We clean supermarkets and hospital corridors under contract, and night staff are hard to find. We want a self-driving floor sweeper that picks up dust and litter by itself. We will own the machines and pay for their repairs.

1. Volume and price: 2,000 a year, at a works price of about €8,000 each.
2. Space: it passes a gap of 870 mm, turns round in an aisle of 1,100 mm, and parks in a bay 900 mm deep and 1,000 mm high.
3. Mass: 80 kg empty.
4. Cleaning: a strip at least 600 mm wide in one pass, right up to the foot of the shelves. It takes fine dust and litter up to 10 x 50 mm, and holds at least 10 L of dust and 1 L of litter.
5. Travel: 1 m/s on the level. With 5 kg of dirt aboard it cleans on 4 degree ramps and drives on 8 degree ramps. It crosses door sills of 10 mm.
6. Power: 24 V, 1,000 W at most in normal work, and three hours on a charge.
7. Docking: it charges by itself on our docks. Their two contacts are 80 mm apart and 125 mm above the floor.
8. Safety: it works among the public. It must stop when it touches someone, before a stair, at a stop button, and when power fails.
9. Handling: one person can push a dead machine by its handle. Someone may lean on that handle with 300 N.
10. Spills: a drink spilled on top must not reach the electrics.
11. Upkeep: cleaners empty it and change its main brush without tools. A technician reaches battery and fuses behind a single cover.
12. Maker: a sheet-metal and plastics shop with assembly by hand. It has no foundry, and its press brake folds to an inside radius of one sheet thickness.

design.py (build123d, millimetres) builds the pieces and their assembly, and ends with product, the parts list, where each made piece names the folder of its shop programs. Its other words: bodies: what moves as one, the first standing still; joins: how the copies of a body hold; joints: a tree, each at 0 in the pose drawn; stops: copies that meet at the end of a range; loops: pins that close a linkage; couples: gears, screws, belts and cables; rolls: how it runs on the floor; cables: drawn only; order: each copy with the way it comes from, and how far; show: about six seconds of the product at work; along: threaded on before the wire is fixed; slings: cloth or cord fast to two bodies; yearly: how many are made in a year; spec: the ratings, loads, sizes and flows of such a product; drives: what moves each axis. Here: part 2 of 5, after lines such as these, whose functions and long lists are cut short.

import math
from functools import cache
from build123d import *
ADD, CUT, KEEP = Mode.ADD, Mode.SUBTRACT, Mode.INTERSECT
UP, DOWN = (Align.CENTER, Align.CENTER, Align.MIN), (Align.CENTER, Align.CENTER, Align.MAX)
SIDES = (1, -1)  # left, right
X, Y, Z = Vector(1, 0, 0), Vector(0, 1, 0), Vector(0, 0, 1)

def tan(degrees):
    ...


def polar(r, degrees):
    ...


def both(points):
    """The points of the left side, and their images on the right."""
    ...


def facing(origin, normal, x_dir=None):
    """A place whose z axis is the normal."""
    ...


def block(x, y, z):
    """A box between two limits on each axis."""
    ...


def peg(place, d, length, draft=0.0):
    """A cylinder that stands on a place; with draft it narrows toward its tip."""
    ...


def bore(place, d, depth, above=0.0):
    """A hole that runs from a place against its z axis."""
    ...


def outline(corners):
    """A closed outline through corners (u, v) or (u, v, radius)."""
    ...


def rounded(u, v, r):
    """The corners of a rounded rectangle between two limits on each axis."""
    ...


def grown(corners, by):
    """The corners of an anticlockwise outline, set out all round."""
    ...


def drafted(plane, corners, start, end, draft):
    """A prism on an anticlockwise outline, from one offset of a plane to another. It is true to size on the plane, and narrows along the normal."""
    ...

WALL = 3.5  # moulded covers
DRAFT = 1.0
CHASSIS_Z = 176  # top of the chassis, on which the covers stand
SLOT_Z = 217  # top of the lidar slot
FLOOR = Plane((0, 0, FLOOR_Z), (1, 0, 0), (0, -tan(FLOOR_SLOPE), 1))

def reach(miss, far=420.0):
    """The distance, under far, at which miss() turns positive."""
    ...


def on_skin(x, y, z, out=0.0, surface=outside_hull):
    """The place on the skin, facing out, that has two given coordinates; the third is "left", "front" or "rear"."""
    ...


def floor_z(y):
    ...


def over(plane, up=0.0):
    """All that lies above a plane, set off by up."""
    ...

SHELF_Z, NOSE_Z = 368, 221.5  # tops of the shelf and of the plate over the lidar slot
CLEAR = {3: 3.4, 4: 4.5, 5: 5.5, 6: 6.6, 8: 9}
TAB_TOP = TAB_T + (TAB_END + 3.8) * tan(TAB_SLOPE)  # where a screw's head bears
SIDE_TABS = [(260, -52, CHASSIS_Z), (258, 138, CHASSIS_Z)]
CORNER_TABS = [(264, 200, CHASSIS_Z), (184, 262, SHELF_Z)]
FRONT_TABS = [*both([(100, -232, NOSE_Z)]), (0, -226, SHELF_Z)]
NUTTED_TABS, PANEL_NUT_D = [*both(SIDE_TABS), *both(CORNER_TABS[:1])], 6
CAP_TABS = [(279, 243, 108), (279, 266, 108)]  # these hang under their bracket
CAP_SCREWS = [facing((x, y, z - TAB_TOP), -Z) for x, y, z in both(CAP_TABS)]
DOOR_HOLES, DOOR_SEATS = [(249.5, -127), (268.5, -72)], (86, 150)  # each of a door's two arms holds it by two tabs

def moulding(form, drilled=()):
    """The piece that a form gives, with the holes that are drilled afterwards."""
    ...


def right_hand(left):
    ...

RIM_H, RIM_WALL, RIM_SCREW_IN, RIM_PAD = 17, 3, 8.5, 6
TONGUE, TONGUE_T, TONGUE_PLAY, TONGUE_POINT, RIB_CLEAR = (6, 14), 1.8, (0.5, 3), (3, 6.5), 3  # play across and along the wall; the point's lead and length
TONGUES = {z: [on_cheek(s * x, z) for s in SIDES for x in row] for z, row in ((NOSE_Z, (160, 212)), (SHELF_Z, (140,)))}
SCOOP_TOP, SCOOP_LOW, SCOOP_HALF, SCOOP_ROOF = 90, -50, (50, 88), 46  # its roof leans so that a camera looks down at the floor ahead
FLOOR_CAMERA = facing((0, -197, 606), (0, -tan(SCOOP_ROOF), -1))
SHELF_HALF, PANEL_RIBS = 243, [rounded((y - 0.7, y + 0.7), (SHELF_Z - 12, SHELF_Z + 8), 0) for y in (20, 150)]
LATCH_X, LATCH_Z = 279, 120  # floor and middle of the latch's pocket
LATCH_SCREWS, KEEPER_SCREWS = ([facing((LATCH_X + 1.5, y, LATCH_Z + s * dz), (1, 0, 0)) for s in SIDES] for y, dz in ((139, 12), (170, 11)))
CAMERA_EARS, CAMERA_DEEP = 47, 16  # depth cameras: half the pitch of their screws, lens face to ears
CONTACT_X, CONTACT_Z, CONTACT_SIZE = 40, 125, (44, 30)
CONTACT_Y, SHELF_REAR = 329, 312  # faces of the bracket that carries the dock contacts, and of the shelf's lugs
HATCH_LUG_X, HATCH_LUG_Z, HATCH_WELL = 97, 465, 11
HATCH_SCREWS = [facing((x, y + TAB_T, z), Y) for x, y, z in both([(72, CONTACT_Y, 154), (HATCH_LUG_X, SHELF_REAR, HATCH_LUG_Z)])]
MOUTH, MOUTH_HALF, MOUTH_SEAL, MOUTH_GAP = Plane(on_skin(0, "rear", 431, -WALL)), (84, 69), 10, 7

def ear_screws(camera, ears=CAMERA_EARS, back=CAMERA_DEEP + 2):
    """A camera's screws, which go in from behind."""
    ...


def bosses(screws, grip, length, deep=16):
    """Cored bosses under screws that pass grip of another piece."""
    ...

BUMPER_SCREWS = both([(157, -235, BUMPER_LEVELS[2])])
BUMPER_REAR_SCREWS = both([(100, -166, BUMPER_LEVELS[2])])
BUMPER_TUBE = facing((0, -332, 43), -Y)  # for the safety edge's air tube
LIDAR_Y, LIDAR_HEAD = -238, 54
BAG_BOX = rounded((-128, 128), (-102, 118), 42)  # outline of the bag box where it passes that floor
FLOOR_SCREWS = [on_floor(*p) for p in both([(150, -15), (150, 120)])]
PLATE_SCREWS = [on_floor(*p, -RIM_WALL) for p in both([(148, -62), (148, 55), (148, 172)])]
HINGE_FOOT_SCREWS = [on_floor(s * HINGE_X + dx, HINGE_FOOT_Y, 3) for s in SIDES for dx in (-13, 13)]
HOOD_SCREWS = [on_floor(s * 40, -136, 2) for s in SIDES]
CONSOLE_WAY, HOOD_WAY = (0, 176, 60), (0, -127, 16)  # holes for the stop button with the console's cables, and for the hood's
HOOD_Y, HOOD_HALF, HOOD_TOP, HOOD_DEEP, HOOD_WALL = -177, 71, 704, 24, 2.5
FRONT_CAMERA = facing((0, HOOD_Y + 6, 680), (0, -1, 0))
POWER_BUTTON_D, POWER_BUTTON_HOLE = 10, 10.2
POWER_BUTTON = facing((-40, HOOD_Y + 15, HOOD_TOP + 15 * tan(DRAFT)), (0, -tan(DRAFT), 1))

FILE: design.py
@cache
def form_camera_hood():
    face, shape = Plane.XZ.offset(-HOOD_Y), [(-HOOD_HALF, 620), (HOOD_HALF, 620), (HOOD_HALF, HOOD_TOP, 24), (-HOOD_HALF, HOOD_TOP, 24)]
    window = rounded((-33, 33), (670, 690), 9.5)
    with BuildPart() as skin:
        add(drafted(face, shape, -HOOD_DEEP - 3, 0, DRAFT))
        chamfer(skin.faces().sort_by(Axis.Y)[0].edges(), 1.5)
        add(drafted(face.offset(-3), window, 0, 4, -30), mode=CUT)
    with BuildPart() as room:
        add(drafted(face, grown(shape, -HOOD_WALL), -HOOD_DEEP - 4, -HOOD_WALL, DRAFT))
        add(drafted(face.offset(-5.5), grown(window, 1.5), 0, 4, -30), mode=CUT)
        add(bosses(ear_screws(FRONT_CAMERA), 2, 21), mode=CUT)
    with BuildPart() as region:
        add(block((-90, 90), (HOOD_Y - 5, HOOD_Y + HOOD_DEEP - 0.5), (640, 720)))
        add(over(FLOOR, 0.5), mode=KEEP)
        add(drafted(face, grown(window, -1), -7, 0, 0), mode=CUT)
    return skin.part, room.part, region.part


def make_camera_hood():
    return moulding(form_camera_hood(), [bore(POWER_BUTTON, POWER_BUTTON_HOLE, 4, 1)])


# ---------------------------------------------------------------- frame
LOCK_T = 1.8  # the captive spring washer and plain washer of the screws that hang things under the chassis
BASE_T, PLATE, SHEET, THIN = 5, 4, 3, 1.5  # sheet metal, tapped no larger than it is thick; every fold has an inside radius of one thickness
UNDER, SHELF_UNDER = CHASSIS_Z - BASE_T, SHELF_Z - PLATE
FRAME_X, FRAME_Y, TOWER_X, TOWER_Y = 140, (-118, 300), 160, (-125, 225)  # inner faces and ends of the lower and the upper side frames
LUG = 18  # half the width of their screw lugs
FOOT_LUGS, HEAD_LUGS, TOWER_LUGS = (-88, 110, 270), (-50, 75, 245), (-95, 20, 130)
WAY = 30  # grommeted holes for cables
CHASSIS_WAYS, SHELF_WAYS = both([(58, -100), (205, -100), (170, 155)]), [*both([(212, -50), (200, 205)]), (120, 288)]
# the side frames stand in slots by two keys, and the shelf sits on two more: where they lie along y, their width and height, their play
FOOT_KEYS, HEAD_KEYS, TOWER_KEYS, KEY_W, KEY_H, KEY_PLAY = (-50, 160), (10, 160), (-25, 165), 16, 3.5, 0.25
CLINCH_D, PLATE_SINK = 6.4, 11.2  # for self-clinching nuts M5, and for ISO 10642 M5
HOSE_Y, PIPE_D = -63, 45


def sheet(plane, corners, t, mode=ADD):
    """Adds a flat to the piece in hand."""
    extrude(plane * outline(corners), amount=t, mode=mode)


def flange(start, end, back, out, length, t, corner=4):
    """Folds a flange, with its reliefs, onto the sheet in hand. start and end lie on the fold's outer corner; back runs from there into the sheet, out along the flange."""
    start, end, out = Vector(start), Vector(end), out.normalized()
    inward, width, angle = (out - back * out.dot(back)).normalized(), (end - start).length, back.get_angle(out)
    if back.cross(inward).dot(end - start) < 0:
        start = end
    section, setback = Plane(start, back, back.cross(inward)), 2 * t / tan(angle / 2)
    sheet(Plane(start + inward * (t + 0.1), back, -inward), [(-t, -t), (setback + t / 2, -t, 0.45 * t), (setback + t / 2, width + t, 0.45 * t), (-t, width + t)], t + 0.2, CUT)
    tangent, normal = Vector(*polar(setback, angle)), Vector(*polar(t, angle - 90))
    sheet(section, [(setback + t, 0), (setback + t, t), (setback / 2, t, t), tuple(tangent + normal)[:2], tuple(tangent)[:2], (0, 0, 2 * t)], width)
    sheet(Plane(start, out, out.cross(section.z_dir)), [(setback, 0), (length, 0, corner), (length, width, corner), (setback, width)], t)


def drill(places, d, depth=10):
    """Holes for screws in the piece in hand; at the screw's own size they are tapped."""
    add([bore(place, d, depth, 0.5) for place in places], mode=CUT)


def keys(plane, row, edge, seat, t):
    """Adds keys to a side frame's edge. They end KEY_H beyond the seat, and their round corners lead them in."""
    tip = seat + math.copysign(KEY_H, seat - edge)
    for y in row:
        sheet(plane, [(y - KEY_W / 2, edge), (y + KEY_W / 2, edge), (y + KEY_W / 2, tip, 2), (y - KEY_W / 2, tip, 2)], t)


def key_slots(x, row, t):
    """Cuts the slots for both side frames' keys in the sketch in hand."""
    with Locations(*both([(x + t / 2, y) for y in row])):
        Rectangle(t + KEY_PLAY, KEY_W + KEY_PLAY, mode=CUT)


def tongue_ears(z, t):
    """Adds the slotted ears that take the shell's tongues to the plate in hand."""
    across, half = TONGUE_PLAY[0], TONGUE_T / 2 + TONGUE_PLAY[1]
    for place in TONGUES[z]:
        sheet(Plane(place).offset(-t), rounded((1.5, 30), (-half - 4.5, half + 4.5), 3), t)
        sheet(Plane(place).offset(-t), rounded((TONGUE[0] - across, TONGUE[1] + across), (-half, half), 0), t, CUT)


def from_above(points, up=0.0):
    return [Pos(x, y, z + up) for x, y, z in points]


def from_below(points):
    return [facing(p, -Z) for p in points]


def from_side(points, way=1):
    """Screws that go in across the machine, from outside, or with way = -1 from inside."""
    return [facing(p, X * math.copysign(1, way * p[0])) for p in points]


def tabs_at(z):
    """The screws that come from above into the covers' tabs at one height."""
    return from_above([p for p in (*both(SIDE_TABS + CORNER_TABS), *FRONT_TABS) if p[2] == z and p not in NUTTED_TABS], TAB_TOP)


def symmetric(half):
    """A closed outline from its left half, which runs from front to rear."""
    return [*half, *((-p[0], *p[1:]) for p in half[::-1])]


FOOT_SCREWS = from_above(both([(FRAME_X + 20, y, CHASSIS_Z + PLATE) for y in FOOT_LUGS]))
SHELF_SCREWS = from_above(both([(FRAME_X + 20, y, SHELF_Z) for y in HEAD_LUGS]))
TOWER_SCREWS = from_above(both([(TOWER_X + 20, y, SHELF_Z + SHEET) for y in TOWER_LUGS]))
NOSE_Y, NOSE_HALF = -150, 236
DROP_X, DROP_HALF, DROP_FOLD, DROP_SLOPE, DROP_TAB = 58, 24, -205, 35, 39  # a tab for each drop sensor; its beam dips by DROP_SLOPE
DROP_LEAN = Vector(0, -tan(DROP_SLOPE), 1).normalized()
NOSE_SCREWS = from_above(both([(x, NOSE_Y + 17, CHASSIS_Z + SHEET) for x in (70, 190)]))
BULKHEAD_SCREWS = from_side(both([(FRAME_X + PLATE, FRAME_Y[0] + 17, z) for z in (225, 330)]))
MAST_SCREWS = from_side(both([(TOWER_X + SHEET, TOWER_Y[0] + 17, z) for z in (420, 524)]))
LIFT_Y, BEAM_Z = 12, 333
BEAM_SCREWS = from_side(both([(FRAME_X + PLATE, LIFT_Y + dy, BEAM_Z - 19) for dy in (-11, 11)]))
BATTERY_X, BATTERY_Y, BATTERY_H, STRAP_T, STRAP_HALF = 125, (58, 308), 150, 2, 40
BATTERY_PAD = rounded((5 - STRAP_HALF, STRAP_HALF - 5), (-100, 100), 5)
# battery and strap slide in from behind: the strap's front foot forks under two shouldered screws, and two screws hold its rear foot
STRAP_STUDS, STUD_SHOULDER = from_above(both([(22, BATTERY_Y[0] - 14, CHASSIS_Z)])), (5.5, 2.5)
STRAP_SCREWS = from_above(both([(22, BATTERY_Y[1] + 14, CHASSIS_Z + STRAP_T)]))
DOCK_SCREWS = from_below(both([(70, CONTACT_Y - 17, UNDER - PLATE)]))
CONTACT_SCREWS = [facing((s * 76, CONTACT_Y + 3, CONTACT_Z), Y) for s in SIDES]
CAP_Y = (CAP_TABS[0][1] + CAP_TABS[1][1]) / 2
CAP_BRACKET_SCREWS = from_above(both([(266, CAP_Y + dy, CHASSIS_Z) for dy in (-8, 8)]))
PANEL_SCREWS = from_below([(x, y, UNDER) for x, y, _ in NUTTED_TABS])


def make_chassis():
    edge = [(60, -278, 60), (150, -249, 30), (215, -249, 8), (215, -172, 8), (248, -152, 8), (272, -80, 90), (276, 150), (274, 268, 10), (240, 294), (200, 316, 60), (130, 334, 90)]
    with BuildPart() as chassis:
        with BuildSketch(Plane.XY.offset(UNDER)):
            add(outline(symmetric(edge)))
            with Locations(*both([(WHEEL_X, WHEEL_Y)])):
                RectangleRounded(TYRE_W + 8, 86, 6, mode=CUT)
            with Locations((0, LIDAR_Y)):
                Circle(LIDAR_HEAD / 2 + 3, mode=CUT)
            with Locations((0, HOSE_Y + 2)):
                Circle(37, mode=CUT)
            with Locations(*CHASSIS_WAYS):
                Circle(WAY / 2, mode=CUT)
            add(outline(rounded((-22, 22), (LIFT_Y - 21, LIFT_Y + 23), 10)), mode=CUT)
            add(outline(rounded((-300, -147), (-24, 78), 8)), mode=CUT)  # the roller's motor rises here
            with Locations(*both([(58, 183)])):
                RectangleRounded(76, 190, 15, mode=CUT)
            key_slots(FRAME_X, FOOT_KEYS, PLATE)
        extrude(amount=BASE_T)
        drill([Pos(p) for p in BUMPER_SCREWS + BUMPER_REAR_SCREWS] + UNIT_SCREWS["chassis"], 3)
        drill(STRAP_STUDS + STRAP_SCREWS + DOCK_SCREWS + BRIDGE_SCREWS + HANGER_SCREWS + PIVOT_SCREWS, 4)
        drill(FOOT_SCREWS + NOSE_SCREWS, 5)
        drill(CAP_BRACKET_SCREWS + PANEL_SCREWS, CLEAR[4])
        drill(BLOCK_SCREWS, CLEAR[6])
    return chassis.part


def make_nose_plate():
    """The roof and the back of the lidar slot."""
    back = NOSE_Y + SHEET
    with BuildPart() as nose:
        sheet(Plane.XY.offset(NOSE_Z - SHEET), symmetric([(55, -270, 90), (112, -258, 90), (157, -238, 90), (205, -200, 90), (NOSE_HALF, back - 10), (NOSE_HALF, back)]), SHEET)
        flange((-NOSE_HALF, back, NOSE_Z), (NOSE_HALF, back, NOSE_Z), -Y, -Z, NOSE_Z - CHASSIS_Z, SHEET, 0)
        flange((-NOSE_HALF, NOSE_Y, CHASSIS_Z), (NOSE_HALF, NOSE_Y, CHASSIS_Z), Z, Y, 28, SHEET)
        for x in (DROP_X, -DROP_X):
            sheet(Plane.XY.offset(NOSE_Z - SHEET), rounded((x - DROP_HALF - SHEET, x + DROP_HALF + SHEET), (-290, DROP_FOLD), 0), SHEET, CUT)
            flange(*((x + s * DROP_HALF, DROP_FOLD, NOSE_Z - SHEET) for s in SIDES), Y, DROP_LEAN, DROP_TAB, SHEET)
        tongue_ears(NOSE_Z, SHEET)
        drill(tabs_at(NOSE_Z) + UNIT_SCREWS["nose"], 3)
        drill(NOSE_SCREWS, CLEAR[5])
    return nose.part


def lower_frame(side):
    inner, top = side * FRAME_X, SHELF_UNDER
    plane = Plane.YZ.offset(min(inner, inner + side * PLATE))
    with BuildPart() as frame:
        sheet(plane, rounded(FRAME_Y, (CHASSIS_Z + 1, top - 1), 4), PLATE)
        for y in FOOT_LUGS:
            flange((inner, y - LUG, CHASSIS_Z), (inner, y + LUG, CHASSIS_Z), Z, X * side, 31, PLATE)
        for y in HEAD_LUGS:
            flange((inner, y - LUG, top), (inner, y + LUG, top), -Z, X * side, 31, PLATE)
        keys(plane, FOOT_KEYS, CHASSIS_Z + 1, CHASSIS_Z, PLATE)
        keys(plane, HEAD_KEYS, top - 1, top, PLATE)
        sheet(plane, rounded((-84, -38), (205, 338), 12), PLATE, CUT)  # cables cross here
        drill(FOOT_SCREWS + BULKHEAD_SCREWS + BEAM_SCREWS, CLEAR[5])
        drill(SHELF_SCREWS + UNIT_SCREWS["left"] + UNIT_SCREWS["right"], 4)
        drill(POWER_BOARD_SCREWS, STANDOFF_D, 14)
    return frame.part


def make_lower_frame_left():
    return lower_frame(1)


def make_lower_frame_right():
    return lower_frame(-1)


def make_bulkhead():
    y, heights = FRAME_Y[0], (202, 353)
    with BuildPart() as bulkhead:
        sheet(Plane.XZ.offset(-y - SHEET), rounded((-FRAME_X, FRAME_X), heights, 0), SHEET)
        for s in SIDES:
            flange(*((s * FRAME_X, y, z) for z in heights), X * -s, Y, 28, SHEET)
        drill(BULKHEAD_SCREWS, CLINCH_D)
        drill(UNIT_SCREWS["front"], 3)
        drill(CONTROL_BOARD_SCREWS, STANDOFF_D, 14)
    return bulkhead.part


def make_lift_beam():
    half_x, half_y = FRAME_X - 2 * SHEET, 25
    with BuildPart() as beam:
        sheet(Plane.XY.offset(BEAM_Z - SHEET), symmetric([(half_x - 9, LIFT_Y - half_y), (half_x, LIFT_Y - half_y + 6), (half_x, LIFT_Y + half_y - 6), (half_x - 9, LIFT_Y + half_y)]), SHEET)
        for s in SIDES:
            flange(*((s * FRAME_X, LIFT_Y + dy, BEAM_Z) for dy in (6 - half_y, half_y - 6)), X * -s, -Z, 29, SHEET)
            flange(*((x, LIFT_Y + s * (half_y + 2 * SHEET), BEAM_Z) for x in (9 - half_x, half_x - 9)), Y * -s, -Z, 22, SHEET)
        drill(BEAM_SCREWS, CLINCH_D)
    return beam.part


def make_battery_strap():
    top, front, rear = CHASSIS_Z + BATTERY_H + 2 + STRAP_T, BATTERY_Y[0] - 0.5 - STRAP_T, BATTERY_Y[1] + 0.5 + STRAP_T
    middle, wing = sum(BATTERY_Y) / 2, BATTERY_X + 0.5 + STRAP_T
    with BuildPart() as strap:
        sheet(Plane.XY.offset(top - STRAP_T), symmetric([(STRAP_HALF, front), (STRAP_HALF, middle - 25, 8), (wing, middle - 25), (wing, middle + 25), (STRAP_HALF, middle + 25, 8), (STRAP_HALF, rear)]), STRAP_T)
        for s, y in zip(SIDES, (rear, front)):
            flange((s * wing, middle - 25, top), (s * wing, middle + 25, top), X * -s, -Z, 30, STRAP_T)
            flange((-STRAP_HALF, y, top), (STRAP_HALF, y, top), Y * -s, -Z, top - CHASSIS_Z, STRAP_T, 0)
            flange(*((x, y - s * STRAP_T, CHASSIS_Z) for x in (-STRAP_HALF, STRAP_HALF)), Z, Y * s, 21, STRAP_T)
        for x, y, _ in (stud.position for stud in STRAP_STUDS):
            r, tip = STUD_SHOULDER[0] / 2 + 0.25, BATTERY_Y[0] - 22
            sheet(Plane.XY.offset(CHASSIS_Z), [(x - r - 3, tip), (x + r + 3, tip), (x + r, tip + 3), (x + r, y + r, r - 0.2), (x - r, y + r, r - 0.2), (x - r, tip + 3)], STRAP_T, CUT)
        drill(STRAP_SCREWS, CLEAR[4])
    return strap.part


def make_battery_pad():
    with BuildPart() as pad:
        sheet(Plane.XY, BATTERY_PAD, 3)
    return pad.part


def make_dock_bracket():
    with BuildPart() as bracket:
        sheet(Plane.XZ.offset(-CONTACT_Y), [(-86, CONTACT_Z - 22, 6), (86, CONTACT_Z - 22, 6), (86, UNDER - 2 * PLATE), (-86, UNDER - 2 * PLATE)], PLATE)
        for s in SIDES:
            flange((s * 54, CONTACT_Y, UNDER), (s * 86, CONTACT_Y, UNDER), -Z, -Y, 30, PLATE)
        sheet(Plane.XZ.offset(-CONTACT_Y), rounded((-52, 52), (CONTACT_Z - 9, CONTACT_Z + 9), 8), PLATE, CUT)
        drill(DOCK_SCREWS, CLEAR[4])
        drill(CONTACT_SCREWS + HATCH_SCREWS, 4)
    return bracket.part


def make_cap_bracket():
    x, low, ends = WHEEL_X + TYRE_W / 2 + 4, CAP_TABS[0][2], (CAP_Y - 18, CAP_Y + 18)
    with BuildPart() as bracket:
        sheet(Plane.YZ.offset(x), rounded(ends, (low, UNDER), 0), PLATE)
        flange(*((x, y, UNDER) for y in ends), -Z, X, 20, PLATE)
        flange(*((x, y, low) for y in ends), Z, X, 32, PLATE)
        drill(CAP_BRACKET_SCREWS + CAP_SCREWS, 4)
    return bracket.part


def make_shelf():
    edge = [(25, -240, 8), (45, -222, 8), (135, -222, 20), (180, -195, 60), (216, -148, 90), (236, -98, 90), (SHELF_HALF, -40, 90), (SHELF_HALF, 165, 90), (236, 222, 90), (216, 268, 40), (176, 298, 60), (120, SHELF_REAR, 60)]
    with BuildPart() as shelf:
        with BuildSketch(Plane.XY.offset(SHELF_UNDER)):
            add(outline(symmetric(edge)))
            add(outline(rounded((-MOUTH_HALF[0], MOUTH_HALF[0]), (FAN_Y, DUCT_END), 3)))  # the floor of the fan's duct
            add(outline(FILTER_WINDOW), mode=CUT)
            add(outline(rounded((-125, 125), (-198, -145), 15)), mode=CUT)
            with Locations((0, HOSE_Y)):
                Circle(PIPE_D / 2 + 0.15, mode=CUT)
            with Locations((0, FAN_Y)):
                Circle(FAN_INLET / 2, mode=CUT)
            with Locations(*SHELF_WAYS):
                Circle(WAY / 2, mode=CUT)
            with Locations(BOX_STOPS[-1]):
                Circle(3.25, mode=CUT)  # room for the scar of the bag box's gate
            key_slots(FRAME_X, HEAD_KEYS, PLATE)
            key_slots(TOWER_X, TOWER_KEYS, SHEET)
        extrude(amount=PLATE)
        tongue_ears(SHELF_Z, PLATE)
        for s in SIDES:
            flange(*((s * HATCH_LUG_X + dx, SHELF_REAR, SHELF_UNDER) for dx in (-9, 9)), -Y, Z, HATCH_LUG_Z + 11 - SHELF_UNDER, PLATE)
        drill(tabs_at(SHELF_Z) + BOX_SCREWS + PLENUM_SCREWS + CAN_SCREWS + TOWER_SCREWS + UNIT_SCREWS["shelf"] + HATCH_SCREWS, 4, 12)
        drill(SHELF_SCREWS, CLEAR[4])
    return shelf.part


def under_plate(x, y):
    """A point on the underside of the top plate."""
    return Vector(x, y, floor_z(y) - (RIM_WALL + PLATE) / FLOOR.z_dir.Z)


def upper_frame(side):
    inner, outer, (front, rear) = side * TOWER_X, side * (TOWER_X + SHEET), TOWER_Y
    plane, top = Plane.YZ.offset(min(inner, outer)), lambda y: under_plate(0, y).Z - 1
    with BuildPart() as frame:
        sheet(plane, [(front, SHELF_Z + 6, 4), (rear, SHELF_Z + 6, 4), (rear, top(rear), 4), (front, top(front), 4)], SHEET)
        for y in TOWER_LUGS:
            flange((inner, y - LUG, SHELF_Z), (inner, y + LUG, SHELF_Z), Z, X * side, 31, SHEET)
        for screw in PLATE_SCREWS[:3]:
            y = screw.position.Y
            flange(under_plate(outer, y - LUG), under_plate(outer, y + LUG), -FLOOR.z_dir, X * -side, 25, SHEET)
        for window in (rounded((-80, 35), (410, 625), 20), [(70, 410, 20), (190, 410, 20), (190, 590, 20), (140, 610, 20), (140, 665, 20), (70, 650, 20)]):
            sheet(plane, window, SHEET, CUT)
        keys(plane, TOWER_KEYS, SHELF_Z + 6, SHELF_Z, SHEET)
        drill(MAST_SCREWS, CLEAR[5])
        drill(PLATE_SCREWS, CLINCH_D)
        drill(SADDLE_SCREWS, CLEAR[6])
        drill(TOWER_SCREWS, CLEAR[4])
        drill(UNIT_SCREWS["tower"], 3)
    return frame.part


def make_upper_frame_left():
    return upper_frame(1)


def make_upper_frame_right():
    return upper_frame(-1)


FLOOR_CAMERA_SCREWS = [FLOOR_CAMERA * Pos(s * CAMERA_EARS, 0, -CAMERA_DEEP) for s in SIDES]


def make_mast():
    """The upper bulkhead: it carries the computer, and on its tongue the camera that watches the floor."""
    y, back, half = TOWER_Y[0], Plane(FLOOR_CAMERA * Pos(0, 0, -CAMERA_DEEP - 2)), 58
    lean = Vector(0, -1, tan(SCOOP_ROOF)).normalized()
    run = (y + SHEET - (back.origin - back.z_dir * SHEET).Y) / -lean.Y
    fold, heights = back.origin - back.z_dir * SHEET - lean * run, (400, 540)
    with BuildPart() as mast:
        sheet(Plane.XZ.offset(-y - SHEET), symmetric([(TOWER_X, heights[0]), (TOWER_X, heights[1]), (half, heights[1], 6), (half, fold.Z)]), SHEET)
        for s in SIDES:
            flange(*((s * TOWER_X, y, z) for z in heights), X * -s, Y, 28, SHEET)
        flange(fold - X * half, fold + X * half, -Z, lean, run + 11, SHEET)
        drill([Location(back)], 16)
        drill(MAST_SCREWS, CLINCH_D)
        drill(UNIT_SCREWS["mast"] + FLOOR_CAMERA_SCREWS, 3)
    return mast.part


def make_top_plate():
    on_slope = lambda y: y / FLOOR.z_dir.Z
    plane = FLOOR.offset(-RIM_WALL - PLATE)
    with BuildPart() as plate:
        with BuildSketch(plane):
            add(outline(symmetric([(115, -156, 20), (TOWER_X, -108, 20), (TOWER_X, 226, 20)])))
            add(outline([(x, on_slope(y), r) for x, y, r in grown(BAG_BOX, 5)]), mode=CUT)
            for x, y, d in (CONSOLE_WAY, HOOD_WAY):
                with Locations((x, on_slope(y))):
                    Circle(d / 2 + 4, mode=CUT)
        extrude(amount=PLATE)
        drill(FLOOR_SCREWS + HINGE_FOOT_SCREWS + HOOD_SCREWS, 4, 12)
        with Locations(*PLATE_SCREWS):
            CounterSinkHole(CLEAR[5] / 2, PLATE_SINK / 2, PLATE + 1, 90)
    return plate.part

def make_camera_bracket():
    """It stands on the gutter's floor, and carries the front camera with its hood."""
    y = FRONT_CAMERA.position.Y + CAMERA_DEEP + 2
    with BuildPart() as bracket:
        sheet(Plane.XZ.offset(-y - STRAP_T), symmetric([(22, 670, 4), (22, floor_z(y)), (58, floor_z(y)), (58, 692, 6)]), STRAP_T)
        for s in SIDES:
            flange((s * 22, y, floor_z(y)), (s * 58, y, floor_z(y)), Z, FLOOR.y_dir, 27, STRAP_T)
        drill([Pos(0, 0, 2) * FRONT_CAMERA * Pos(0, 0, -CAMERA_DEEP)], 12)
        drill(HOOD_CAMERA_SCREWS, CLEAR[3])
        drill(HOOD_SCREWS, CLEAR[4])
    return bracket.part


HOOD_CAMERA_SCREWS = ear_screws(FRONT_CAMERA, back=CAMERA_DEEP + 2 + STRAP_T)


# ---------------------------------------------------------------- running gear
WHEEL_X, WHEEL_Y, WHEEL_D, TYRE_W, DRUM_D = 225, 215, 171.5, 50, 130
WHEEL_Z = WHEEL_D / 2
AXLE_D, AXLE_FLATS, BLOCK_X, BLOCK_HALF, AXLE_CAP_T = 20, 17, (114, 162), 28, 8
BLOCK_LOW = WHEEL_Z - AXLE_FLATS / 2 + 0.3  # the cap squeezes the axle before it meets the block
BLOCK_HOLES = [(x, WHEEL_Y + dy) for x in (BLOCK_X[1] - 30, BLOCK_X[1] - 10) for dy in (-19, 19)]  # their heads stand beside the battery
BLOCK_SCREWS = from_above(both([(x, y, CHASSIS_Z) for x, y in BLOCK_HOLES]))
AXLE_SCREWS = from_below(both([(x, y, WHEEL_Z - AXLE_FLATS / 2 - AXLE_CAP_T) for x, y in BLOCK_HOLES]))
BLOCK_SECTION = [(WHEEL_Y + u, z, r) for u, z, r in symmetric([(AXLE_D / 2 + 0.15, WHEEL_Z + AXLE_FLATS / 2, 0.5), (AXLE_D / 2 + 0.15, BLOCK_LOW, 1), (BLOCK_HALF, BLOCK_LOW, 1), (BLOCK_HALF, UNDER, 1)])]
BLOCK_VOID = rounded((WHEEL_Y - 18, WHEEL_Y + 18), (WHEEL_Z + 22, UNDER - 22), 8)
TAP_DEEP, DRILL_DEEP = 17.5, 21.5
WHEELS = [facing((s * WHEEL_X, WHEEL_Y, WHEEL_Z), X * s, Y) for s in SIDES]


def tapped(place, d, pitch, thread=TAP_DEEP, hole=DRILL_DEEP):
    """A blind tapped hole with its pilot."""
    return bore(place, d, thread, 0.5) + bore(place, d - pitch, hole)


def make_axle_block():
    with BuildPart() as carrier:
        with BuildSketch(Plane.YZ.offset(BLOCK_X[0])):
            add(outline(BLOCK_SECTION))
            add(outline(BLOCK_VOID), mode=CUT)
        extrude(amount=BLOCK_X[1] - BLOCK_X[0])
        add([tapped(facing((x, y, z), way), 6, 1) for x, y in BLOCK_HOLES for z, way in ((UNDER, Z), (BLOCK_LOW, -Z))], mode=CUT)
    return carrier.part


def make_axle_cap():
    with BuildPart() as cap:
        sheet(Plane.XY.offset(AXLE_SCREWS[0].position.Z), rounded(BLOCK_X, (WHEEL_Y - BLOCK_HALF, WHEEL_Y + BLOCK_HALF), 4), AXLE_CAP_T)
        drill(AXLE_SCREWS, CLEAR[6])
    return cap.part


def turned(profile, mode=ADD):
    """Adds a body of revolution about z, from corners (r, z), to the piece in hand."""
    revolve(Plane.XZ * outline(profile), Axis.Z, mode=mode)


# hub servo: a wound stator on the fixed axle, and a drum of magnets that turns round it on two ball bearings
STATOR_D, STACK, TEETH, POLES = 110, 26, 27, 30
BRAKE_D, BRAKE_Z, SLEEVE_D, SLEEVE_END = 103, (BLOCK_X[1] + 1 - WHEEL_X, -29), 30, -40


def make_hub_stator():
    root = BLOCK_X[0] - WHEEL_X
    with BuildPart() as stator:
        with BuildSketch():
            Circle(34)
            with PolarLocations(STATOR_D / 2 - 12, TEETH):
                Rectangle(21, 4.5)
            with PolarLocations(STATOR_D / 2 - 1.5, TEETH):
                Rectangle(2.5, 10)
        extrude(amount=STACK / 2, both=True)
        with PolarLocations(STATOR_D / 2 - 11, TEETH):
            Box(14, 8, STACK + 6)  # windings
        turned([(0, root), (AXLE_D / 2 - 0.5, root), (AXLE_D / 2, root + 0.5), (AXLE_D / 2, 21), (0, 21)])
        with Locations(*((0, s * (AXLE_FLATS / 2 + 5), root) for s in SIDES)):
            Box(30, 10, BLOCK_X[1] - BLOCK_X[0] + 1, align=UP, mode=CUT)
        add(bore(facing((0, 0, root), -Z), 9, 20), mode=CUT)  # the cable leaves through the axle
    return stator.part


def make_hub_drum():
    r, half, seat = DRUM_D / 2, TYRE_W / 2 - 1, AXLE_D / 2 + 0.05
    with BuildPart() as drum:
        turned([(0, half + 2), (30, half + 2), (34, half - 2), (r - 6, half - 2), (r - 4, half), (r, half), (r, -half), (24, -half), (20, -half - 4), (SLEEVE_D / 2, -half - 4), (SLEEVE_D / 2, SLEEVE_END), (seat, SLEEVE_END), (seat, 5 - half),
                (20, 5 - half), (22, 4 - half), (r - 6, 4 - half), (r - 6, half - 5), (22, half - 5), (20, half - 9), (seat, half - 9), (seat, half - 2), (0, half - 2)])
        with PolarLocations(STATOR_D / 2 + 2.6, POLES):
            Box(4, 10.5, STACK)  # magnets
        with Locations((0, 0, -half)), PolarLocations(r - 5, 6):
            Cylinder(3.5, 2, align=DOWN)  # the cover's screws
    return drum.part


# The hand release points to the rear, and its knob stands in a notch of the corner cover. Pushed outward, it latches the brake off for pushing a dead robot;
# its switch then opens the stop circuit, so that the robot can't drive without its brakes.
RELEASE, RELEASE_L, RELEASE_SWING = facing((BRAKE_D / 2 - 7, 0, BRAKE_Z[0] + 11), X, Y), 81, 15


def make_hub_brake():
    """Its disc is drawn as one with the body."""
    (back, face), r = BRAKE_Z, BRAKE_D / 2
    with BuildPart() as brake:
        turned([(AXLE_D / 2, back), (r, back, 2), (r, face - 11), (r - 3, face - 11), (r - 3, face - 3), (r, face - 3), (r, face), (SLEEVE_D / 2 + 0.1, face), (SLEEVE_D / 2 + 0.1, SLEEVE_END - 0.5), (AXLE_D / 2, SLEEVE_END - 0.5)])
        sheet(Plane(RELEASE * Rot(0, 90, 0)).offset(-4.1), [(-10, -4.1), (5, -4.1), (5, 4.2), (0, 4.2), (-10, 4.2 + 10 * tan(RELEASE_SWING))], 8.2, CUT)
        with Locations(RELEASE * Rot(0, 90, 0)):
            Cylinder(2, 10)  # the lever's pivot
    return brake.part


def make_brake_lever():
    with BuildPart() as lever:
        turned([(0, -4), (4, -4, 3.8), (4, RELEASE_L - 22), (7, RELEASE_L - 20), (7, RELEASE_L, 3), (0, RELEASE_L)])
        Cylinder(2.05, 10, rotation=(0, 90, 0), mode=CUT)
    return lever.part


def make_hub_tyre():
    r, half = WHEEL_D / 2, TYRE_W / 2
    with BuildPart() as tyre:
        grooves = [p for z in (-9, 9) for p in ((r, z - 1.5), (r - 2, z - 1.5), (r - 2, z + 1.5), (r, z + 1.5))]
        turned([(DRUM_D / 2, -half), (r, -half, 9), *grooves, (r, half, 9), (DRUM_D / 2, half)])
    return tyre.part


# swivel castors, 75 x 25, with a plate of 77 x 67 and holes at 61.5 x 51.5
CASTOR_X, CASTOR_Y, CASTOR_H, CASTOR_D, CASTOR_TRAIL, CASTOR_T = 70, -215, 100, 75, 30, 2.5
CASTOR_HOLES = [(dx, dy) for dx in (-30.75, 30.75) for dy in (-25.75, 25.75)]
CASTORS = [Pos(s * CASTOR_X, CASTOR_Y, CASTOR_H) for s in SIDES]
CASTOR_AXLE = Location((0, CASTOR_TRAIL, CASTOR_D / 2 - CASTOR_H), (0, 90, 0))
CASTOR_BOLTS = from_below(both([(CASTOR_X + dx, CASTOR_Y + dy, CASTOR_H - CASTOR_T) for dx, dy in CASTOR_HOLES]))
CASTOR_NUTS = [Pos(p.position + Z * (CASTOR_T + PLATE)) for p in CASTOR_BOLTS]
BRIDGE_X, BRIDGE_Y, BRIDGE_WAY, BRIDGE_WAY_D = 122, (-252, -178), (-20, -284), 10
BRIDGE_SCREWS = from_below(both([(BRIDGE_X + 18, y, UNDER - PLATE) for y in (-243, -215, -187)]))
APRONS, APRON_LEAN = [((-50, -314.5), (50, -314.5), 62), ((67, -310), (124, -293), 48)], 10.5  # the ends of each fold, and its depth
BUMPER_BACKING = [(54, -314.5), (63.2, -311.1), (127.8, -291.9), (160, -281.5, 60), (184, -277.5, 60), (236, -290, 50), (259, -282.5, 30), (275, -267, 4), (269, BRIDGE_Y[0] - 9, 4)]
LIDAR = Pos(0, LIDAR_Y, CASTOR_H + PLATE)
LIDAR_HOLES = [(dx, dy) for dx in (-20, 20) for dy in (-20, 20)]
LIDAR_SCREWS = from_below([(dx, LIDAR_Y + dy, CASTOR_H) for dx, dy in LIDAR_HOLES])


def make_castor_plate():
    with BuildPart() as plate:
        Box(77, 67, CASTOR_T, align=DOWN)
        fillet(plate.edges().filter_by(Axis.Z), 6)
        with Locations(*CASTOR_HOLES):
            Hole(4.1)
        turned([(0, -1), (18, -1), (23, -6.9), (5, -6.9), (5, -14.1), (7.5, -14.1), (5, -16.5), (0, -16.5)])  # upper race and king pin
    return plate.part


def make_castor_fork():
    with BuildPart() as fork:
        with BuildSketch(Plane.XZ):
            add(outline([(-18.5, -90), (-16, -90), (-16, -14, 4), (16, -14, 4), (16, -90), (18.5, -90), (18.5, -11.5, 6.5), (-18.5, -11.5, 6.5)]))
        extrude(amount=50, both=True)
        sheet(Plane.YZ.offset(-20), [(-25, -11), (-25, -20), (CASTOR_TRAIL - 4, -76, 10), (CASTOR_TRAIL + 14, -70, 10), (25, -11)], 40, KEEP)
        turned([(0, -11.5), (25, -11.5), (23, -7), (0, -7)])
        Cylinder(5.1, 40, mode=CUT)
        with Locations(CASTOR_AXLE):
            Cylinder(4, 47)
        with BuildSketch(*(Plane(CASTOR_AXLE).offset(at) for at in (-23, 18.5))):
            RegularPolygon(7.4, 6)
        extrude(amount=4.5)
    return fork.part


def make_castor_wheel():
    r = CASTOR_D / 2
    with BuildPart() as wheel:
        half = [(4.1, 15.8), (9, 15.8), (9, 5), (25, 5), (27, 12.5), (r, 12.5, 4)]
        turned([*half, *((p[0], -p[1], *p[2:]) for p in half[::-1])])
    return wheel.part


def make_castor_bridge():
    """Its floor runs on to just behind the bumper's skirt, and three aprons reach down behind the safety edge, so that the frame takes a bump."""
    (front, rear), wall = BRIDGE_Y, BRIDGE_X - PLATE
    with BuildPart() as bridge:
        sheet(Plane.XY.offset(CASTOR_H), symmetric([*BUMPER_BACKING, (BRIDGE_X + 8, front - 9), (BRIDGE_X, front - 4), (BRIDGE_X, rear)]), PLATE)
        for s, (start, end, deep) in ((1, APRONS[0]), (1, APRONS[1]), (-1, APRONS[1])):
            a, b = (Vector(s * x, y, CASTOR_H + PLATE) for x, y in (start, end))
            back = Z.cross(b - a).normalized() * s
            flange(a, b, back, -Z - back * tan(APRON_LEAN), deep, PLATE)
        sheet(Plane(BUMPER_TUBE.position, X, (0, 1, -tan(APRON_LEAN))), rounded((-5, 5), (-7, 20), 4), 20, CUT)  # the safety edge's air tube passes here
        drill([Pos(*BRIDGE_WAY, CASTOR_H + PLATE)], BRIDGE_WAY_D)
        for s in SIDES:
            flange(*((s * BRIDGE_X, y, CASTOR_H) for y in BRIDGE_Y), X * -s, Z, UNDER - CASTOR_H, PLATE, 0)
            flange(*((s * wall, y, UNDER) for y in BRIDGE_Y), -Z, X * s, 32, PLATE)
        drill(CASTOR_BOLTS, CLEAR[8])
        drill(BRIDGE_SCREWS + LIDAR_SCREWS, CLEAR[4])
    return bridge.part


def make_lidar():
    base, top = UNDER - 2 - LIDAR.position.Z, SLOT_Z - 5 - LIDAR.position.Z
    with BuildPart() as lidar:
        Box(60, 60, base, align=UP)
        fillet(lidar.edges().filter_by(Axis.Z), 6)
        turned([(0, base), (LIDAR_HEAD / 2, base), (LIDAR_HEAD / 2, base + 11), (LIDAR_HEAD / 2 - 4, top, 3), (0, top)])
        add(peg(facing((0, 29, 40), Y), 14, 10))  # M12 socket
        drill([facing((*p, 0), -Z) for p in LIDAR_HOLES], 4, 8)
    return lidar.part


# ---------------------------------------------------------------- side brushes
BRUSH_X, BRUSH_Y, BRUSH_FACE, BRUSH_SET = 242, -237, 70, 10  # BRUSH_FACE: z of the gear motor's face when new tufts just touch; it can be set BRUSH_SET lower or higher
TUFTS, TUFT_ROOT, TUFT_DROP, TUFT_L, TUFT_D, TUFT_FAN = 16, (34, 48), 27.5, 95, 7.2, 4.5
BRUSHES = [Pos(s * BRUSH_X, BRUSH_Y, 0) for s in SIDES]
TUFT_PLACES = [Rot(0, 0, 360 * k / TUFTS) * facing((TUFT_ROOT[0], 0, TUFT_ROOT[1]), (1, 0, -tan(TUFT_DROP)), Y) for k in range(TUFTS)]
HUB_Z, HUB_WALL, SHAFT_END, FINGER_T = (38, 59), 4, 46, 1
DRIVER_HEX, FLAT_L = 17, 16  # a steel hexagon on the shaft's flat drives the hub
DRIVER = Pos(0, 0, SHAFT_END + 0.2)
HUB_SCREWS = from_below(both([(BRUSH_X, BRUSH_Y, SHAFT_END - 3)]))
GEAR_D, GEAR_L, GEAR_HOLES = 42, 78, [polar(17.5, 45 + 90 * k) for k in range(4)]
GEAR_SCREWS = from_below(both([(BRUSH_X + dx, BRUSH_Y + dy, BRUSH_FACE - PLATE) for dx, dy in GEAR_HOLES]))
HANGER_X = 193
HANGER_SCREWS = from_below(both([(HANGER_X - 16, y, UNDER - PLATE) for y in (-238, -212)]))
SETTING_SCREWS = from_side(both([(HANGER_X, BRUSH_Y + dy, 108) for dy in (-12, 12)]), -1)


def shaft_section(play=0.0):
    """The gear motor's shaft: 8 with a flat at 7."""
    with BuildSketch() as section:
        Circle(4 + play)
        with Locations((3 + play, 0)):
            Rectangle(4, 10, align=(Align.MIN, Align.CENTER), mode=CUT)
    return section.sketch


@cache
def form_brush_hub():
    (low, top), cone = HUB_Z, lambda z, inset=0: TUFT_ROOT[0] + (z - TUFT_ROOT[1]) * tan(TUFT_DROP) - inset / math.cos(math.radians(TUFT_DROP))
    with BuildPart() as skin:
        turned([(0, SHAFT_END - 3), (9.5, SHAFT_END - 3), (9.7, low), (cone(low), low, 3), (cone(top), top), (0, top)])
    with BuildPart() as room:
        turned([(12.9, low + 3, 1), (cone(low + 3, HUB_WALL), low + 3, 1), (cone(top + 1, HUB_WALL), top + 1), (12.5, top + 1)])
        with BuildSketch(Plane.XY.offset(SHAFT_END)):
            RegularPolygon(DRIVER_HEX / 2 + 0.1, 6, major_radius=False)
        extrude(amount=top + 1 - SHAFT_END, taper=-0.5)
        add(bore(Pos(0, 0, SHAFT_END), CLEAR[4], 4))
    return skin.part, room.part, None


def make_brush_hub():
    return moulding(form_brush_hub(), [bore(p, TUFT_D, HUB_WALL + 1.5, 1) for p in TUFT_PLACES])


DRIVER_L, DRIVER_PLAY, DRIVER_R = FLAT_L - 0.4, 0.04, DRIVER_HEX / 2 / math.cos(math.pi / 6) + 0.02
DRIVER_PROFILE = [(0, 0), (DRIVER_HEX / 2 - 0.5, 0), (DRIVER_R, 1.8), (DRIVER_R, DRIVER_L), (0, DRIVER_L)]


def make_brush_driver():
    with BuildPart() as driver:
        with BuildSketch():
            RegularPolygon(DRIVER_HEX / 2, 6, major_radius=False)
        extrude(amount=DRIVER_L)
        turned(DRIVER_PROFILE, KEEP)
        extrude(shaft_section(DRIVER_PLAY), amount=DRIVER_L, mode=CUT)
    return driver.part


def make_tuft():
    """A bundle of nylon bristles that fans out toward the tips. The four fingers of its hollow ferrule snap through the hub's wall, up to a collar."""
    r, barb = TUFT_D / 2 - 0.05, -HUB_WALL - 0.3
    with BuildPart() as tuft:
        turned([(0, 0), (r - FINGER_T, 0), (r - FINGER_T, barb - 3), (r - 0.4, barb - 3), (r + 0.4, barb), (r, barb), (r, 0), (r + 1.2, 0), (r + 1.2, HUB_WALL), (0, HUB_WALL)])
        with PolarLocations(0, 2, angular_range=180):
            Box(10, 1.6, 10, align=DOWN, mode=CUT)
        for u, v in ((0, 0), *(polar(1, 60 * k) for k in range(6))):
            add(peg(facing((2.1 * u, 2.1 * v, HUB_WALL - 1), (u * tan(TUFT_FAN) + v * 0.018, v * 0.018, 1)), 1.9, TUFT_L - HUB_WALL + 1))
    return tuft.part


def make_gear_motor():
    with BuildPart() as motor:
        r, z = GEAR_D / 2, BRUSH_FACE
        turned([(4.1, z - 2.5), (12.5, z - 2.5), (12.5, z), (r, z, 0.6), (r, z + 32), (r - 1, z + 32), (r - 1, z + GEAR_L, 2), (0, z + GEAR_L), (0, z + 8.2), (4.1, z + 8.2)])
        drill([facing((*p, z), -Z) for p in GEAR_HOLES], 4, 8)
    return motor.part


def make_gear_shaft():
    with BuildPart() as shaft:
        add(peg(Pos(0, 0, SHAFT_END + FLAT_L), 8, BRUSH_FACE + 8 - SHAFT_END - FLAT_L))
        extrude(Plane.XY.offset(SHAFT_END) * shaft_section(), amount=FLAT_L)
        drill([facing((0, 0, SHAFT_END), -Z)], 4, 10)
    return shaft.part


def make_brush_bracket():
    x, low, ends = HANGER_X + PLATE, BRUSH_FACE - PLATE, (BRUSH_Y - 22, BRUSH_Y + 22)
    with BuildPart() as bracket:
        sheet(Plane.YZ.offset(x), [(ends[0], low), (ends[1], low), (ends[1], 130, 5), (ends[0], 130, 5)], PLATE)
        flange(*((x, y, low) for y in ends), Z, X, BRUSH_X + 22 - x, PLATE, 10)
        drill([Pos(BRUSH_X, BRUSH_Y, BRUSH_FACE)], 25.3)
        drill(GEAR_SCREWS, CLEAR[4])
        drill(SETTING_SCREWS, 4)
    return bracket.part


# ---------------------------------------------------------------- side doors: each swings out on two goosenecks
PIN_X, PIN_Y, DOOR_OPEN, STOP_R = 256, -186, 75, 21
NECK_R, NECK_W, NECK_ARC = 47.5, 18, (103, 170)
BUSH_D, BUSH_BORE, BUSH_L, BUSH_LIP = 10, 8, 5.5, 1  # flanged plain bush 8 x 10 x 5.5
ARM_Z = [z - PLATE for z in DOOR_SEATS]
DOOR_PIN_TOP, DOOR_PIN_GRIP = ARM_Z[1] + BUSH_L - BUSH_LIP, ARM_Z[1] - ARM_Z[0] + BUSH_L + PLATE + 0.4
DOOR_ARMS = [Pos(PIN_X, PIN_Y, z) for z in ARM_Z] + [Pos(-PIN_X, PIN_Y, z + PLATE) * Rot(0, 180, 0) for z in ARM_Z]
DOOR_PINS = [Pos(s * x, PIN_Y, DOOR_PIN_TOP) for x in (PIN_X, PIN_X - STOP_R) for s in SIDES]  # the pivots, and beside each a second pin through both arms, as their stop


def make_hanger_left():
    """It hangs from the chassis, and carries a side brush and a door's hinge."""
    x, ends = HANGER_X, (PIN_Y - 11, PIN_Y + 11)
    low, high = ARM_Z[0] - BUSH_LIP - PLATE, ARM_Z[1] - BUSH_LIP
    with BuildPart() as hanger:
        sheet(Plane.YZ.offset(x), [(-260, 92, 6), (ends[0], 92, 3), (ends[0], low), (ends[1], low), (ends[1], high), (ends[0], high), (ends[0], high - 14, 2), (ends[0] - 5, high - 14, 2), (ends[0] - 5, UNDER), (-249, UNDER), (-249, UNDER - 14), (-260, 138)], PLATE)
        flange((x + PLATE, -249, UNDER), (x + PLATE, ends[0] - 5, UNDER), -Z, -X, 31, PLATE)
        for z, back in ((low, Z), (high, -Z)):
            flange(*((x, y, z) for y in ends), back, X, PIN_X + 10 - x, PLATE, 9)
        with BuildSketch(Plane.YZ.offset(x)):
            with Locations(*((p.position.Y, p.position.Z) for p in SETTING_SCREWS[:2])):
                SlotOverall(2 * BRUSH_SET + 4.2, 4.5, rotation=90)
        extrude(amount=PLATE, mode=CUT)
        drill(HANGER_SCREWS, CLEAR[4])
        drill(DOOR_PINS[::2], BUSH_BORE, 80)
    return hanger.part


def make_hanger_right():
    return right_hand(make_hanger_left())


def make_door_arm():
    screws, knuckle = [(x - PIN_X, y - PIN_Y) for x, y in DOOR_HOLES], Vector(polar(NECK_R, NECK_ARC[0]))
    with BuildPart() as arm:
        with BuildSketch() as blank:
            with Locations(Rot(0, 0, NECK_ARC[1]) * Pos(0, -6)):
                Rectangle(NECK_R + NECK_W, NECK_W + 3, align=Align.MIN)
            Circle(NECK_R + NECK_W / 2, mode=KEEP)
            Circle(10)
            SlotArc(Edge.make_circle(NECK_R, start_angle=NECK_ARC[0], end_angle=NECK_ARC[1]), NECK_W)
            SlotArc(Edge.make_circle(STOP_R - 1.5, start_angle=192, end_angle=180 + DOOR_OPEN), 22)
            SlotCenterPoint((knuckle + Vector(screws[1])) / 2, knuckle, NECK_W)
            for corner, r in ((polar(38.5, 161), 4), (polar(56.5, 110), 15), (polar(30.5, 199), 5), (polar(10, 133), 4), (polar(10, 282), 2.5), (polar(56.5, 185), 3)):
                fillet(blank.vertices().sort_by_distance(corner)[0], r)
            SlotArc(Edge.make_circle(STOP_R, start_angle=180.6, end_angle=179.4 + DOOR_OPEN), BUSH_BORE + 0.4, mode=CUT)  # ends on the stop pin, shut and open
            Circle(BUSH_D / 2, mode=CUT)
            with Locations(*screws):
                Circle(2, mode=CUT)
        extrude(amount=PLATE)
    return arm.part


CLIP_GROOVE, CLIP_T = 5, 0.7  # E-clip DIN 6799 5


def pin_profile(d, grip):
    """A headed pin with a groove for an E-clip, from its head to its tip."""
    r, groove = d / 2 - 0.03, -grip - CLIP_T - 0.1
    return [(0, 2.5), (r + 1.5, 2.5), (r + 2, 2), (r + 2, 0), (r, 0), (r, -grip), (CLIP_GROOVE / 2, -grip), (CLIP_GROOVE / 2, groove), (r, groove), (r, groove - 2), (r - 0.5, groove - 2.5), (0, groove - 2.5)]


def make_door_pin():
    with BuildPart() as pin:
        turned(pin_profile(BUSH_BORE, DOOR_PIN_GRIP))
    return pin.part


# slide latch: its sprung bolt lies across the seam, under a keeper on the corner cover
LATCH_THROW, BOLT_Y = 23, (120, 174)
REED_Y, REED_BLADE = 103, 10  # the door switch's middle, and how far ahead of it the magnet faces one blade of the reed
DOOR_MAGNET = on_skin("left", REED_Y - REED_BLADE, 164, -WALL - 0.08) * Rot(180, 0, 0)  # it holds a reed switch closed while the door is shut


def latch_plate(ends, screws, hood):
    """A base with two screws, and a hood that the bolt slides under."""
    with BuildPart() as plate:
        sheet(Plane.YZ.offset(LATCH_X), rounded(ends, (LATCH_Z - 16, LATCH_Z + 16), 5), 1.5)
        sheet(Plane.YZ.offset(LATCH_X), rounded(hood, (LATCH_Z - 8, LATCH_Z + 8), 1), 7.5)
        add(block((LATCH_X + 1.5, LATCH_X + 6), (hood[0] - 1, hood[1] + 1), (LATCH_Z - 6, LATCH_Z + 6)), mode=CUT)
        drill(screws, CLEAR[3])
    return plate.part


def make_latch():
    with BuildPart() as latch:
        add(latch_plate((105, 147), LATCH_SCREWS, (107, 147)))
        add(block((LATCH_X + 5, LATCH_X + 9), (136 - LATCH_THROW - 3, 142), (LATCH_Z - 3.2, LATCH_Z + 3.2)), mode=CUT)
    return latch.part


def make_latch_bolt():
    with BuildPart() as bolt:
        sheet(Plane.XY.offset(LATCH_Z - 5.8), [(LATCH_X + u, y) for u, y in ((1.7, 130), (5.8, 130), (5.8, BOLT_Y[1]), (4.8, BOLT_Y[1]), (1.7, BOLT_Y[1] - 5))], 11.6)
        sheet(Plane.YZ.offset(LATCH_X), [(y, LATCH_Z + w) for w, y in symmetric([(6, 129), (6, BOLT_Y[1] - 8), (3, BOLT_Y[1])])], 8, KEEP)  # its nose lifts a door that hangs up to 3 low
        add(block((LATCH_X + 5, LATCH_X + 8), (133, 142), (LATCH_Z - 3, LATCH_Z + 3)))
        sheet(Plane.YZ.offset(LATCH_X + 7.7), rounded((130, 145), (LATCH_Z - 7, LATCH_Z + 7), 3), 4)
    return bolt.part


def make_keeper():
    return latch_plate((162, 177), KEEPER_SCREWS, (163, 176))


# ---------------------------------------------------------------- roller deck
ROLLER_Y, ROLLER_D, ROLLER_L, CORE_BORE, CORE_WALL, STRIPS = 62, 90, 440, 46, 1.6, 6
BACKING, BRISTLE_ROOT, SLOT_PLAY = (8, 2), 4.4, 0.2  # a strip's backing slides into a T-slot of the core, and the plugs shut it in
ROLLER_Z = ROLLER_D / 2
DECK_X, DECK_Y, DECK_TOP, DECK_FLOOR, DECK_LOW = 226, (-97, 112), 96, 24, 12
SKIRT_W, SKIRT_T, SKIRT_LOW = 24, 2, 2
# The roller sweeps the litter up a rubber flap, which follows it round from the floor and runs on over a steel ramp to the tray's sill. The flap swings back
# for litter up to 20 high. With it and three skirts 700 mm2 stay open at work, where the air enters at 20 m/s with the fan at a fifth of its power.
FLAP_T, FLAP_R, FLAP_TIP, FLAP_HOOK, RAMP_SLOPE, RAMP_L, SILL_Z = 2, 47.5, 33, 12, 65, 42, 60  # FLAP_TIP: degrees ahead of the roller's lowest point
RAMP = Vector(0, *polar(1, 180 - RAMP_SLOPE))
RAMP_FOOT = Vector(0, ROLLER_Y + (ROLLER_Z - DECK_FLOOR + THIN) / tan(RAMP_SLOPE) - (FLAP_R + FLAP_T) / RAMP.Z, DECK_FLOOR - THIN)
FLAP_X = (SKIRT_T + 0.3 - DECK_X, DECK_X - 0.3)
SIDE_SKIRT = [(20, SKIRT_LOW, 1), (DECK_Y[1] - 0.5, SKIRT_LOW, 1), (DECK_Y[1] - 0.5, DECK_LOW - 0.5, 1), (ROLLER_Y + 31, DECK_LOW - 0.5, 1), (ROLLER_Y + 31, 23, 2), (ROLLER_Y - 31, 23, 2), (ROLLER_Y - 31, DECK_LOW - 0.5, 1), (20, DECK_LOW - 0.5, 1)]
SIDE_SKIRTS = [Plane.YZ.offset(x).location for x in (DECK_X + PLATE - SKIRT_T, -DECK_X)]  # the left one comes off with the idler cap
LIFT, LINK, PIVOT_Y, PIVOT_Z, EAR_Z, EAR_X, PIVOT_X = 30, 110, (-160, -20), 150, 118, 82, 104  # the deck hangs on a parallelogram
LINK_RUN = math.sqrt(LINK**2 - (PIVOT_Z - EAR_Z) ** 2)
# The deck floats. The actuator only lifts it, by a pin in a slot; at work it lets down by LIFT_DOWN, and the deck rides on two gauge wheels
# with the roller pressed 2.5 into the floor, free to sink 7.5 and to rise 18.5. The wheels' second holes follow the roller's wear.
LIFT_DOWN, FLOAT, LIFT_PIN_Z = 10, 26, 140
GAUGE_X, GAUGE_D, GAUGE_W, GAUGE_HOLES = 100, 40, 9.6, [(136, 22.5), (149, 27)]
GAUGE_SCREWS = from_side(both([(GAUGE_X + PLATE, *GAUGE_HOLES[0])]))
LINK_X, SHOULDER_X, ROCKER_D = EAR_X + 0.6 + BUSH_LIP, PIVOT_X - BUSH_LIP - 0.5, 14
PIVOT_SCREWS = from_below(both([(PIVOT_X + 20, y, UNDER - PLATE) for y in (PIVOT_Y[0] + 15, PIVOT_Y[1] - 15)]))
EAR_SCREWS = from_side(both([(EAR_X, y + LINK_RUN, EAR_Z) for y in PIVOT_Y]))
LINKS = [Plane((x, y, PIVOT_Z), (0, LINK_RUN, EAR_Z - PIVOT_Z), X).location for y in PIVOT_Y for x in (LINK_X, -LINK_X - PLATE)]
CLEVIS_GAP, CLEVIS_RISE = 21, 15
LIFT_TOP = BEAM_Z - SHEET - CLEVIS_RISE
LIFT_PIN_D, LIFT_PIN_GRIP = 6, CLEVIS_GAP + 2 * SHEET + 0.4
# belt drive: T5, 10 wide
PITCH, BELT_TEETH, PULLEY_TEETH = 5, 59, (30, 12)
PULLEY_R = [n * PITCH / (2 * math.pi) for n in PULLEY_TEETH]


def belt_length(centres):
    lean = math.asin((PULLEY_R[0] - PULLEY_R[1]) / centres)
    return 2 * centres * math.cos(lean) + PULLEY_R[0] * (math.pi + 2 * lean) + PULLEY_R[1] * (math.pi - 2 * lean)


CENTRES = reach(lambda c: belt_length(max(c, 30)) - BELT_TEETH * PITCH)
BELT_LEAN = math.asin((PULLEY_R[0] - PULLEY_R[1]) / CENTRES)
DRIVE = facing((-DECK_X - PLATE, ROLLER_Y, ROLLER_Z), -X, (0, -tan(27), 1))  # on the right cheek; its x axis points at the motor
BELT_OUT = 21.5  # the belt's middle, off the cheek
MOTOR_D, MOTOR_L, MOTOR_HOLES = 57, 76, [polar(19, 90 * k) for k in range(4)]
MOTOR_SCREWS = [DRIVE * Pos(CENTRES + u, v) for u, v in MOTOR_HOLES]
HOUSING_D, HOUSING_L, HOUSING_LIP, BEARING = 36, 26, 4, (12, 28, 8)  # two ball bearings 6001 at each end of the roller
HOUSINGS = [facing((DECK_X + 2 * PLATE, ROLLER_Y, ROLLER_Z), X, Z), DRIVE]
HOUSING_HOLES = [Pos(*polar(23, 120 * k), HOUSING_LIP) for k in range(3)]
HOUSING_SCREWS = [housing * hole for housing in HOUSINGS for hole in HOUSING_HOLES]
THUMB_SCREWS = [facing((DECK_X + 2 * PLATE, ROLLER_Y + dy, 106), X) for dy in (-32, 32)]
CAP_DOWELS = [facing((DECK_X, y, z), X) for y, z in ((ROLLER_Y + 50, 22), (ROLLER_Y - 42, 95))]  # the idler cap goes back on a hole and a slot
GUARD_T, GUARD_H, GUARD_EARS = 2, 35, [(46, -40), (CENTRES + 36, 0)]
GUARD_R = (ROLLER_Z - DECK_LOW - GUARD_T, 24.5)  # inside, round each pulley: it ends level with the cheek
GUARD_SCREWS = [DRIVE * Pos(u, v, SHEET) for u, v in GUARD_EARS]
HEX, HEX_X, WEB_X = 14, 186, 204  # each spindle's hexagon lies in a plug of the roller, from HEX_X out
TRAY_X, TRAY_Y, TRAY_Z, TRAY_WALL = (-DECK_X + 0.1, DECK_X + 6), (-94, -3.5), (DECK_FLOOR + 0.2, 92), 2
TRAY_DRAFT = 1.5
TRAY_MAGNET, MAGNET_D = (205, sum(TRAY_Y) / 2, TRAY_Z[0] + 0.2), 15  # it holds the tray to the deck's steel floor


def make_deck_hood():
    with BuildPart() as hood:
        sheet(Plane.XY.offset(DECK_TOP - THIN), rounded((-DECK_X, DECK_X), DECK_Y, 0), THIN)
        for y, back, low in zip(DECK_Y, (Y, -Y), (DECK_FLOOR, DECK_LOW + 2)):
            flange((-DECK_X, y, DECK_TOP), (DECK_X, y, DECK_TOP), back, -Z, DECK_TOP - low, THIN, 0)
        drill([Pos(0, HOSE_Y, DECK_TOP)], PIPE_D - 3)
    return hood.part


def make_deck_floor():
    with BuildPart() as floor:
        sheet(Plane.XY.offset(DECK_FLOOR - THIN), rounded((-DECK_X, DECK_X), (DECK_Y[0] - 3, RAMP_FOOT.Y), 0), THIN)
        flange(RAMP_FOOT - X * DECK_X, RAMP_FOOT + X * DECK_X, -Y, RAMP, RAMP_L, THIN, 0)
    return floor.part


def make_deck_skirt():
    with BuildPart() as skirt:
        Box(2 * DECK_X - 2, SKIRT_W, SKIRT_T, align=(Align.CENTER, Align.MIN, Align.MAX))
        fillet(skirt.edges().filter_by(Axis.Z), 1)
    return skirt.part


def make_side_skirt():
    with BuildPart() as skirt:
        sheet(Plane.XY, SIDE_SKIRT, SKIRT_T)
    return skirt.part


def flap_section():
    """In y and z: an arc about the roller, a straight on the ramp, and a hook over its crest."""
    up, out = Vector(RAMP.Y, RAMP.Z), Vector(RAMP.Z, -RAMP.Y)
    crest, bend = Vector(RAMP_FOOT.Y, RAMP_FOOT.Z) + up * RAMP_L - out * (THIN / 2), (THIN + FLAP_T) / 2
    with BuildSketch() as section:
        with BuildLine():
            curve = CenterArc((ROLLER_Y, ROLLER_Z), FLAP_R + FLAP_T / 2, 270 - FLAP_TIP, FLAP_TIP - RAMP_SLOPE)
            Line(curve @ 1, crest + out * bend)
            hook = ThreePointArc(crest + out * bend, crest + up * bend, crest - out * bend)
            Line(hook @ 1, hook @ 1 - up * FLAP_HOOK)
            offset(amount=FLAP_T / 2)
        make_face()
    return section.sketch


def make_litter_flap():
    with BuildPart() as flap:
        extrude(Plane.YZ.offset(FLAP_X[0]) * flap_section(), amount=FLAP_X[1] - FLAP_X[0], dir=X)
    return flap.part


SKIRT = facing((0, DECK_Y[1], SKIRT_LOW + SKIRT_W), -Y, -X)
CHEEK_Y = (DECK_Y[0] - 25, DECK_Y[1] + 8)
CHEEK_NOSE = [(CHEEK_Y[0], 106, 5), (CHEEK_Y[0], DECK_LOW + 18, 8), (DECK_Y[0] + 8, DECK_LOW, 20)]  # a skid, which rides up on a sill


def make_cheek_left():
    taper = (TRAY_Z[1] - TRAY_Z[0]) * tan(TRAY_DRAFT)
    with BuildPart() as cheek:
        with BuildSketch(Plane.YZ.offset(DECK_X)):
            add(outline([(CHEEK_Y[0], 116, 5), *CHEEK_NOSE[1:], (CHEEK_Y[1], DECK_LOW, 5), (CHEEK_Y[1], 116, 5)]))
            add(outline(grown([(TRAY_Y[0] + taper, TRAY_Z[0]), (TRAY_Y[1] - taper, TRAY_Z[0]), (TRAY_Y[1], TRAY_Z[1]), (TRAY_Y[0], TRAY_Z[1])], 0.6)), mode=CUT)
            with Locations((ROLLER_Y, ROLLER_Z)):
                Circle(ROLLER_D / 2 + 1.5, mode=CUT)
        extrude(amount=PLATE)
        drill(THUMB_SCREWS, 4)
        drill([dowel * Pos(0, 0, PLATE) for dowel in CAP_DOWELS], 3.98)
    return cheek.part


def make_cheek_right():
    rear, plane = CHEEK_Y[1], Plane.YZ.offset(-DECK_X - PLATE)
    with BuildPart() as cheek:
        sheet(plane, [*CHEEK_NOSE, (rear, DECK_LOW, 5), (rear, 106, 5), (66, 106, 8), (50, 170, 12), (-14, 170, 12), (-14, 106, 8)], PLATE)
        with BuildSketch(Plane(DRIVE)):  # the motor slides to tighten the belt
            with Locations((CENTRES, 0)):
                SlotCenterToCenter(2, 22.5)
            with Locations(*((CENTRES + u, v) for u, v in MOTOR_HOLES)):
                SlotCenterToCenter(2, CLEAR[4])
            Circle(HOUSING_D / 2 + 0.1)
        extrude(amount=-PLATE, mode=CUT)
        drill(HOUSING_SCREWS + GUARD_SCREWS, 4)
    return cheek.part


def make_idler_cap():
    with BuildPart() as cap:
        plane, (hole, slot) = Plane.YZ.offset(DECK_X + PLATE), (Vector(dowel.position.Y, dowel.position.Z) for dowel in CAP_DOWELS)
        with BuildSketch(plane):
            add(outline(rounded((ROLLER_Y - 52, CHEEK_Y[1]), (DECK_LOW, 116), 5)))
            with Locations(hole):
                Circle(2.05, mode=CUT)
            SlotCenterPoint(slot, slot + (hole - slot).normalized(), 4.2, mode=CUT)
        extrude(amount=PLATE)
        drill(HOUSINGS[:1], HOUSING_D + 0.2)
        drill(HOUSING_SCREWS, 4)
        drill(THUMB_SCREWS, CLEAR[4])
    return cap.part
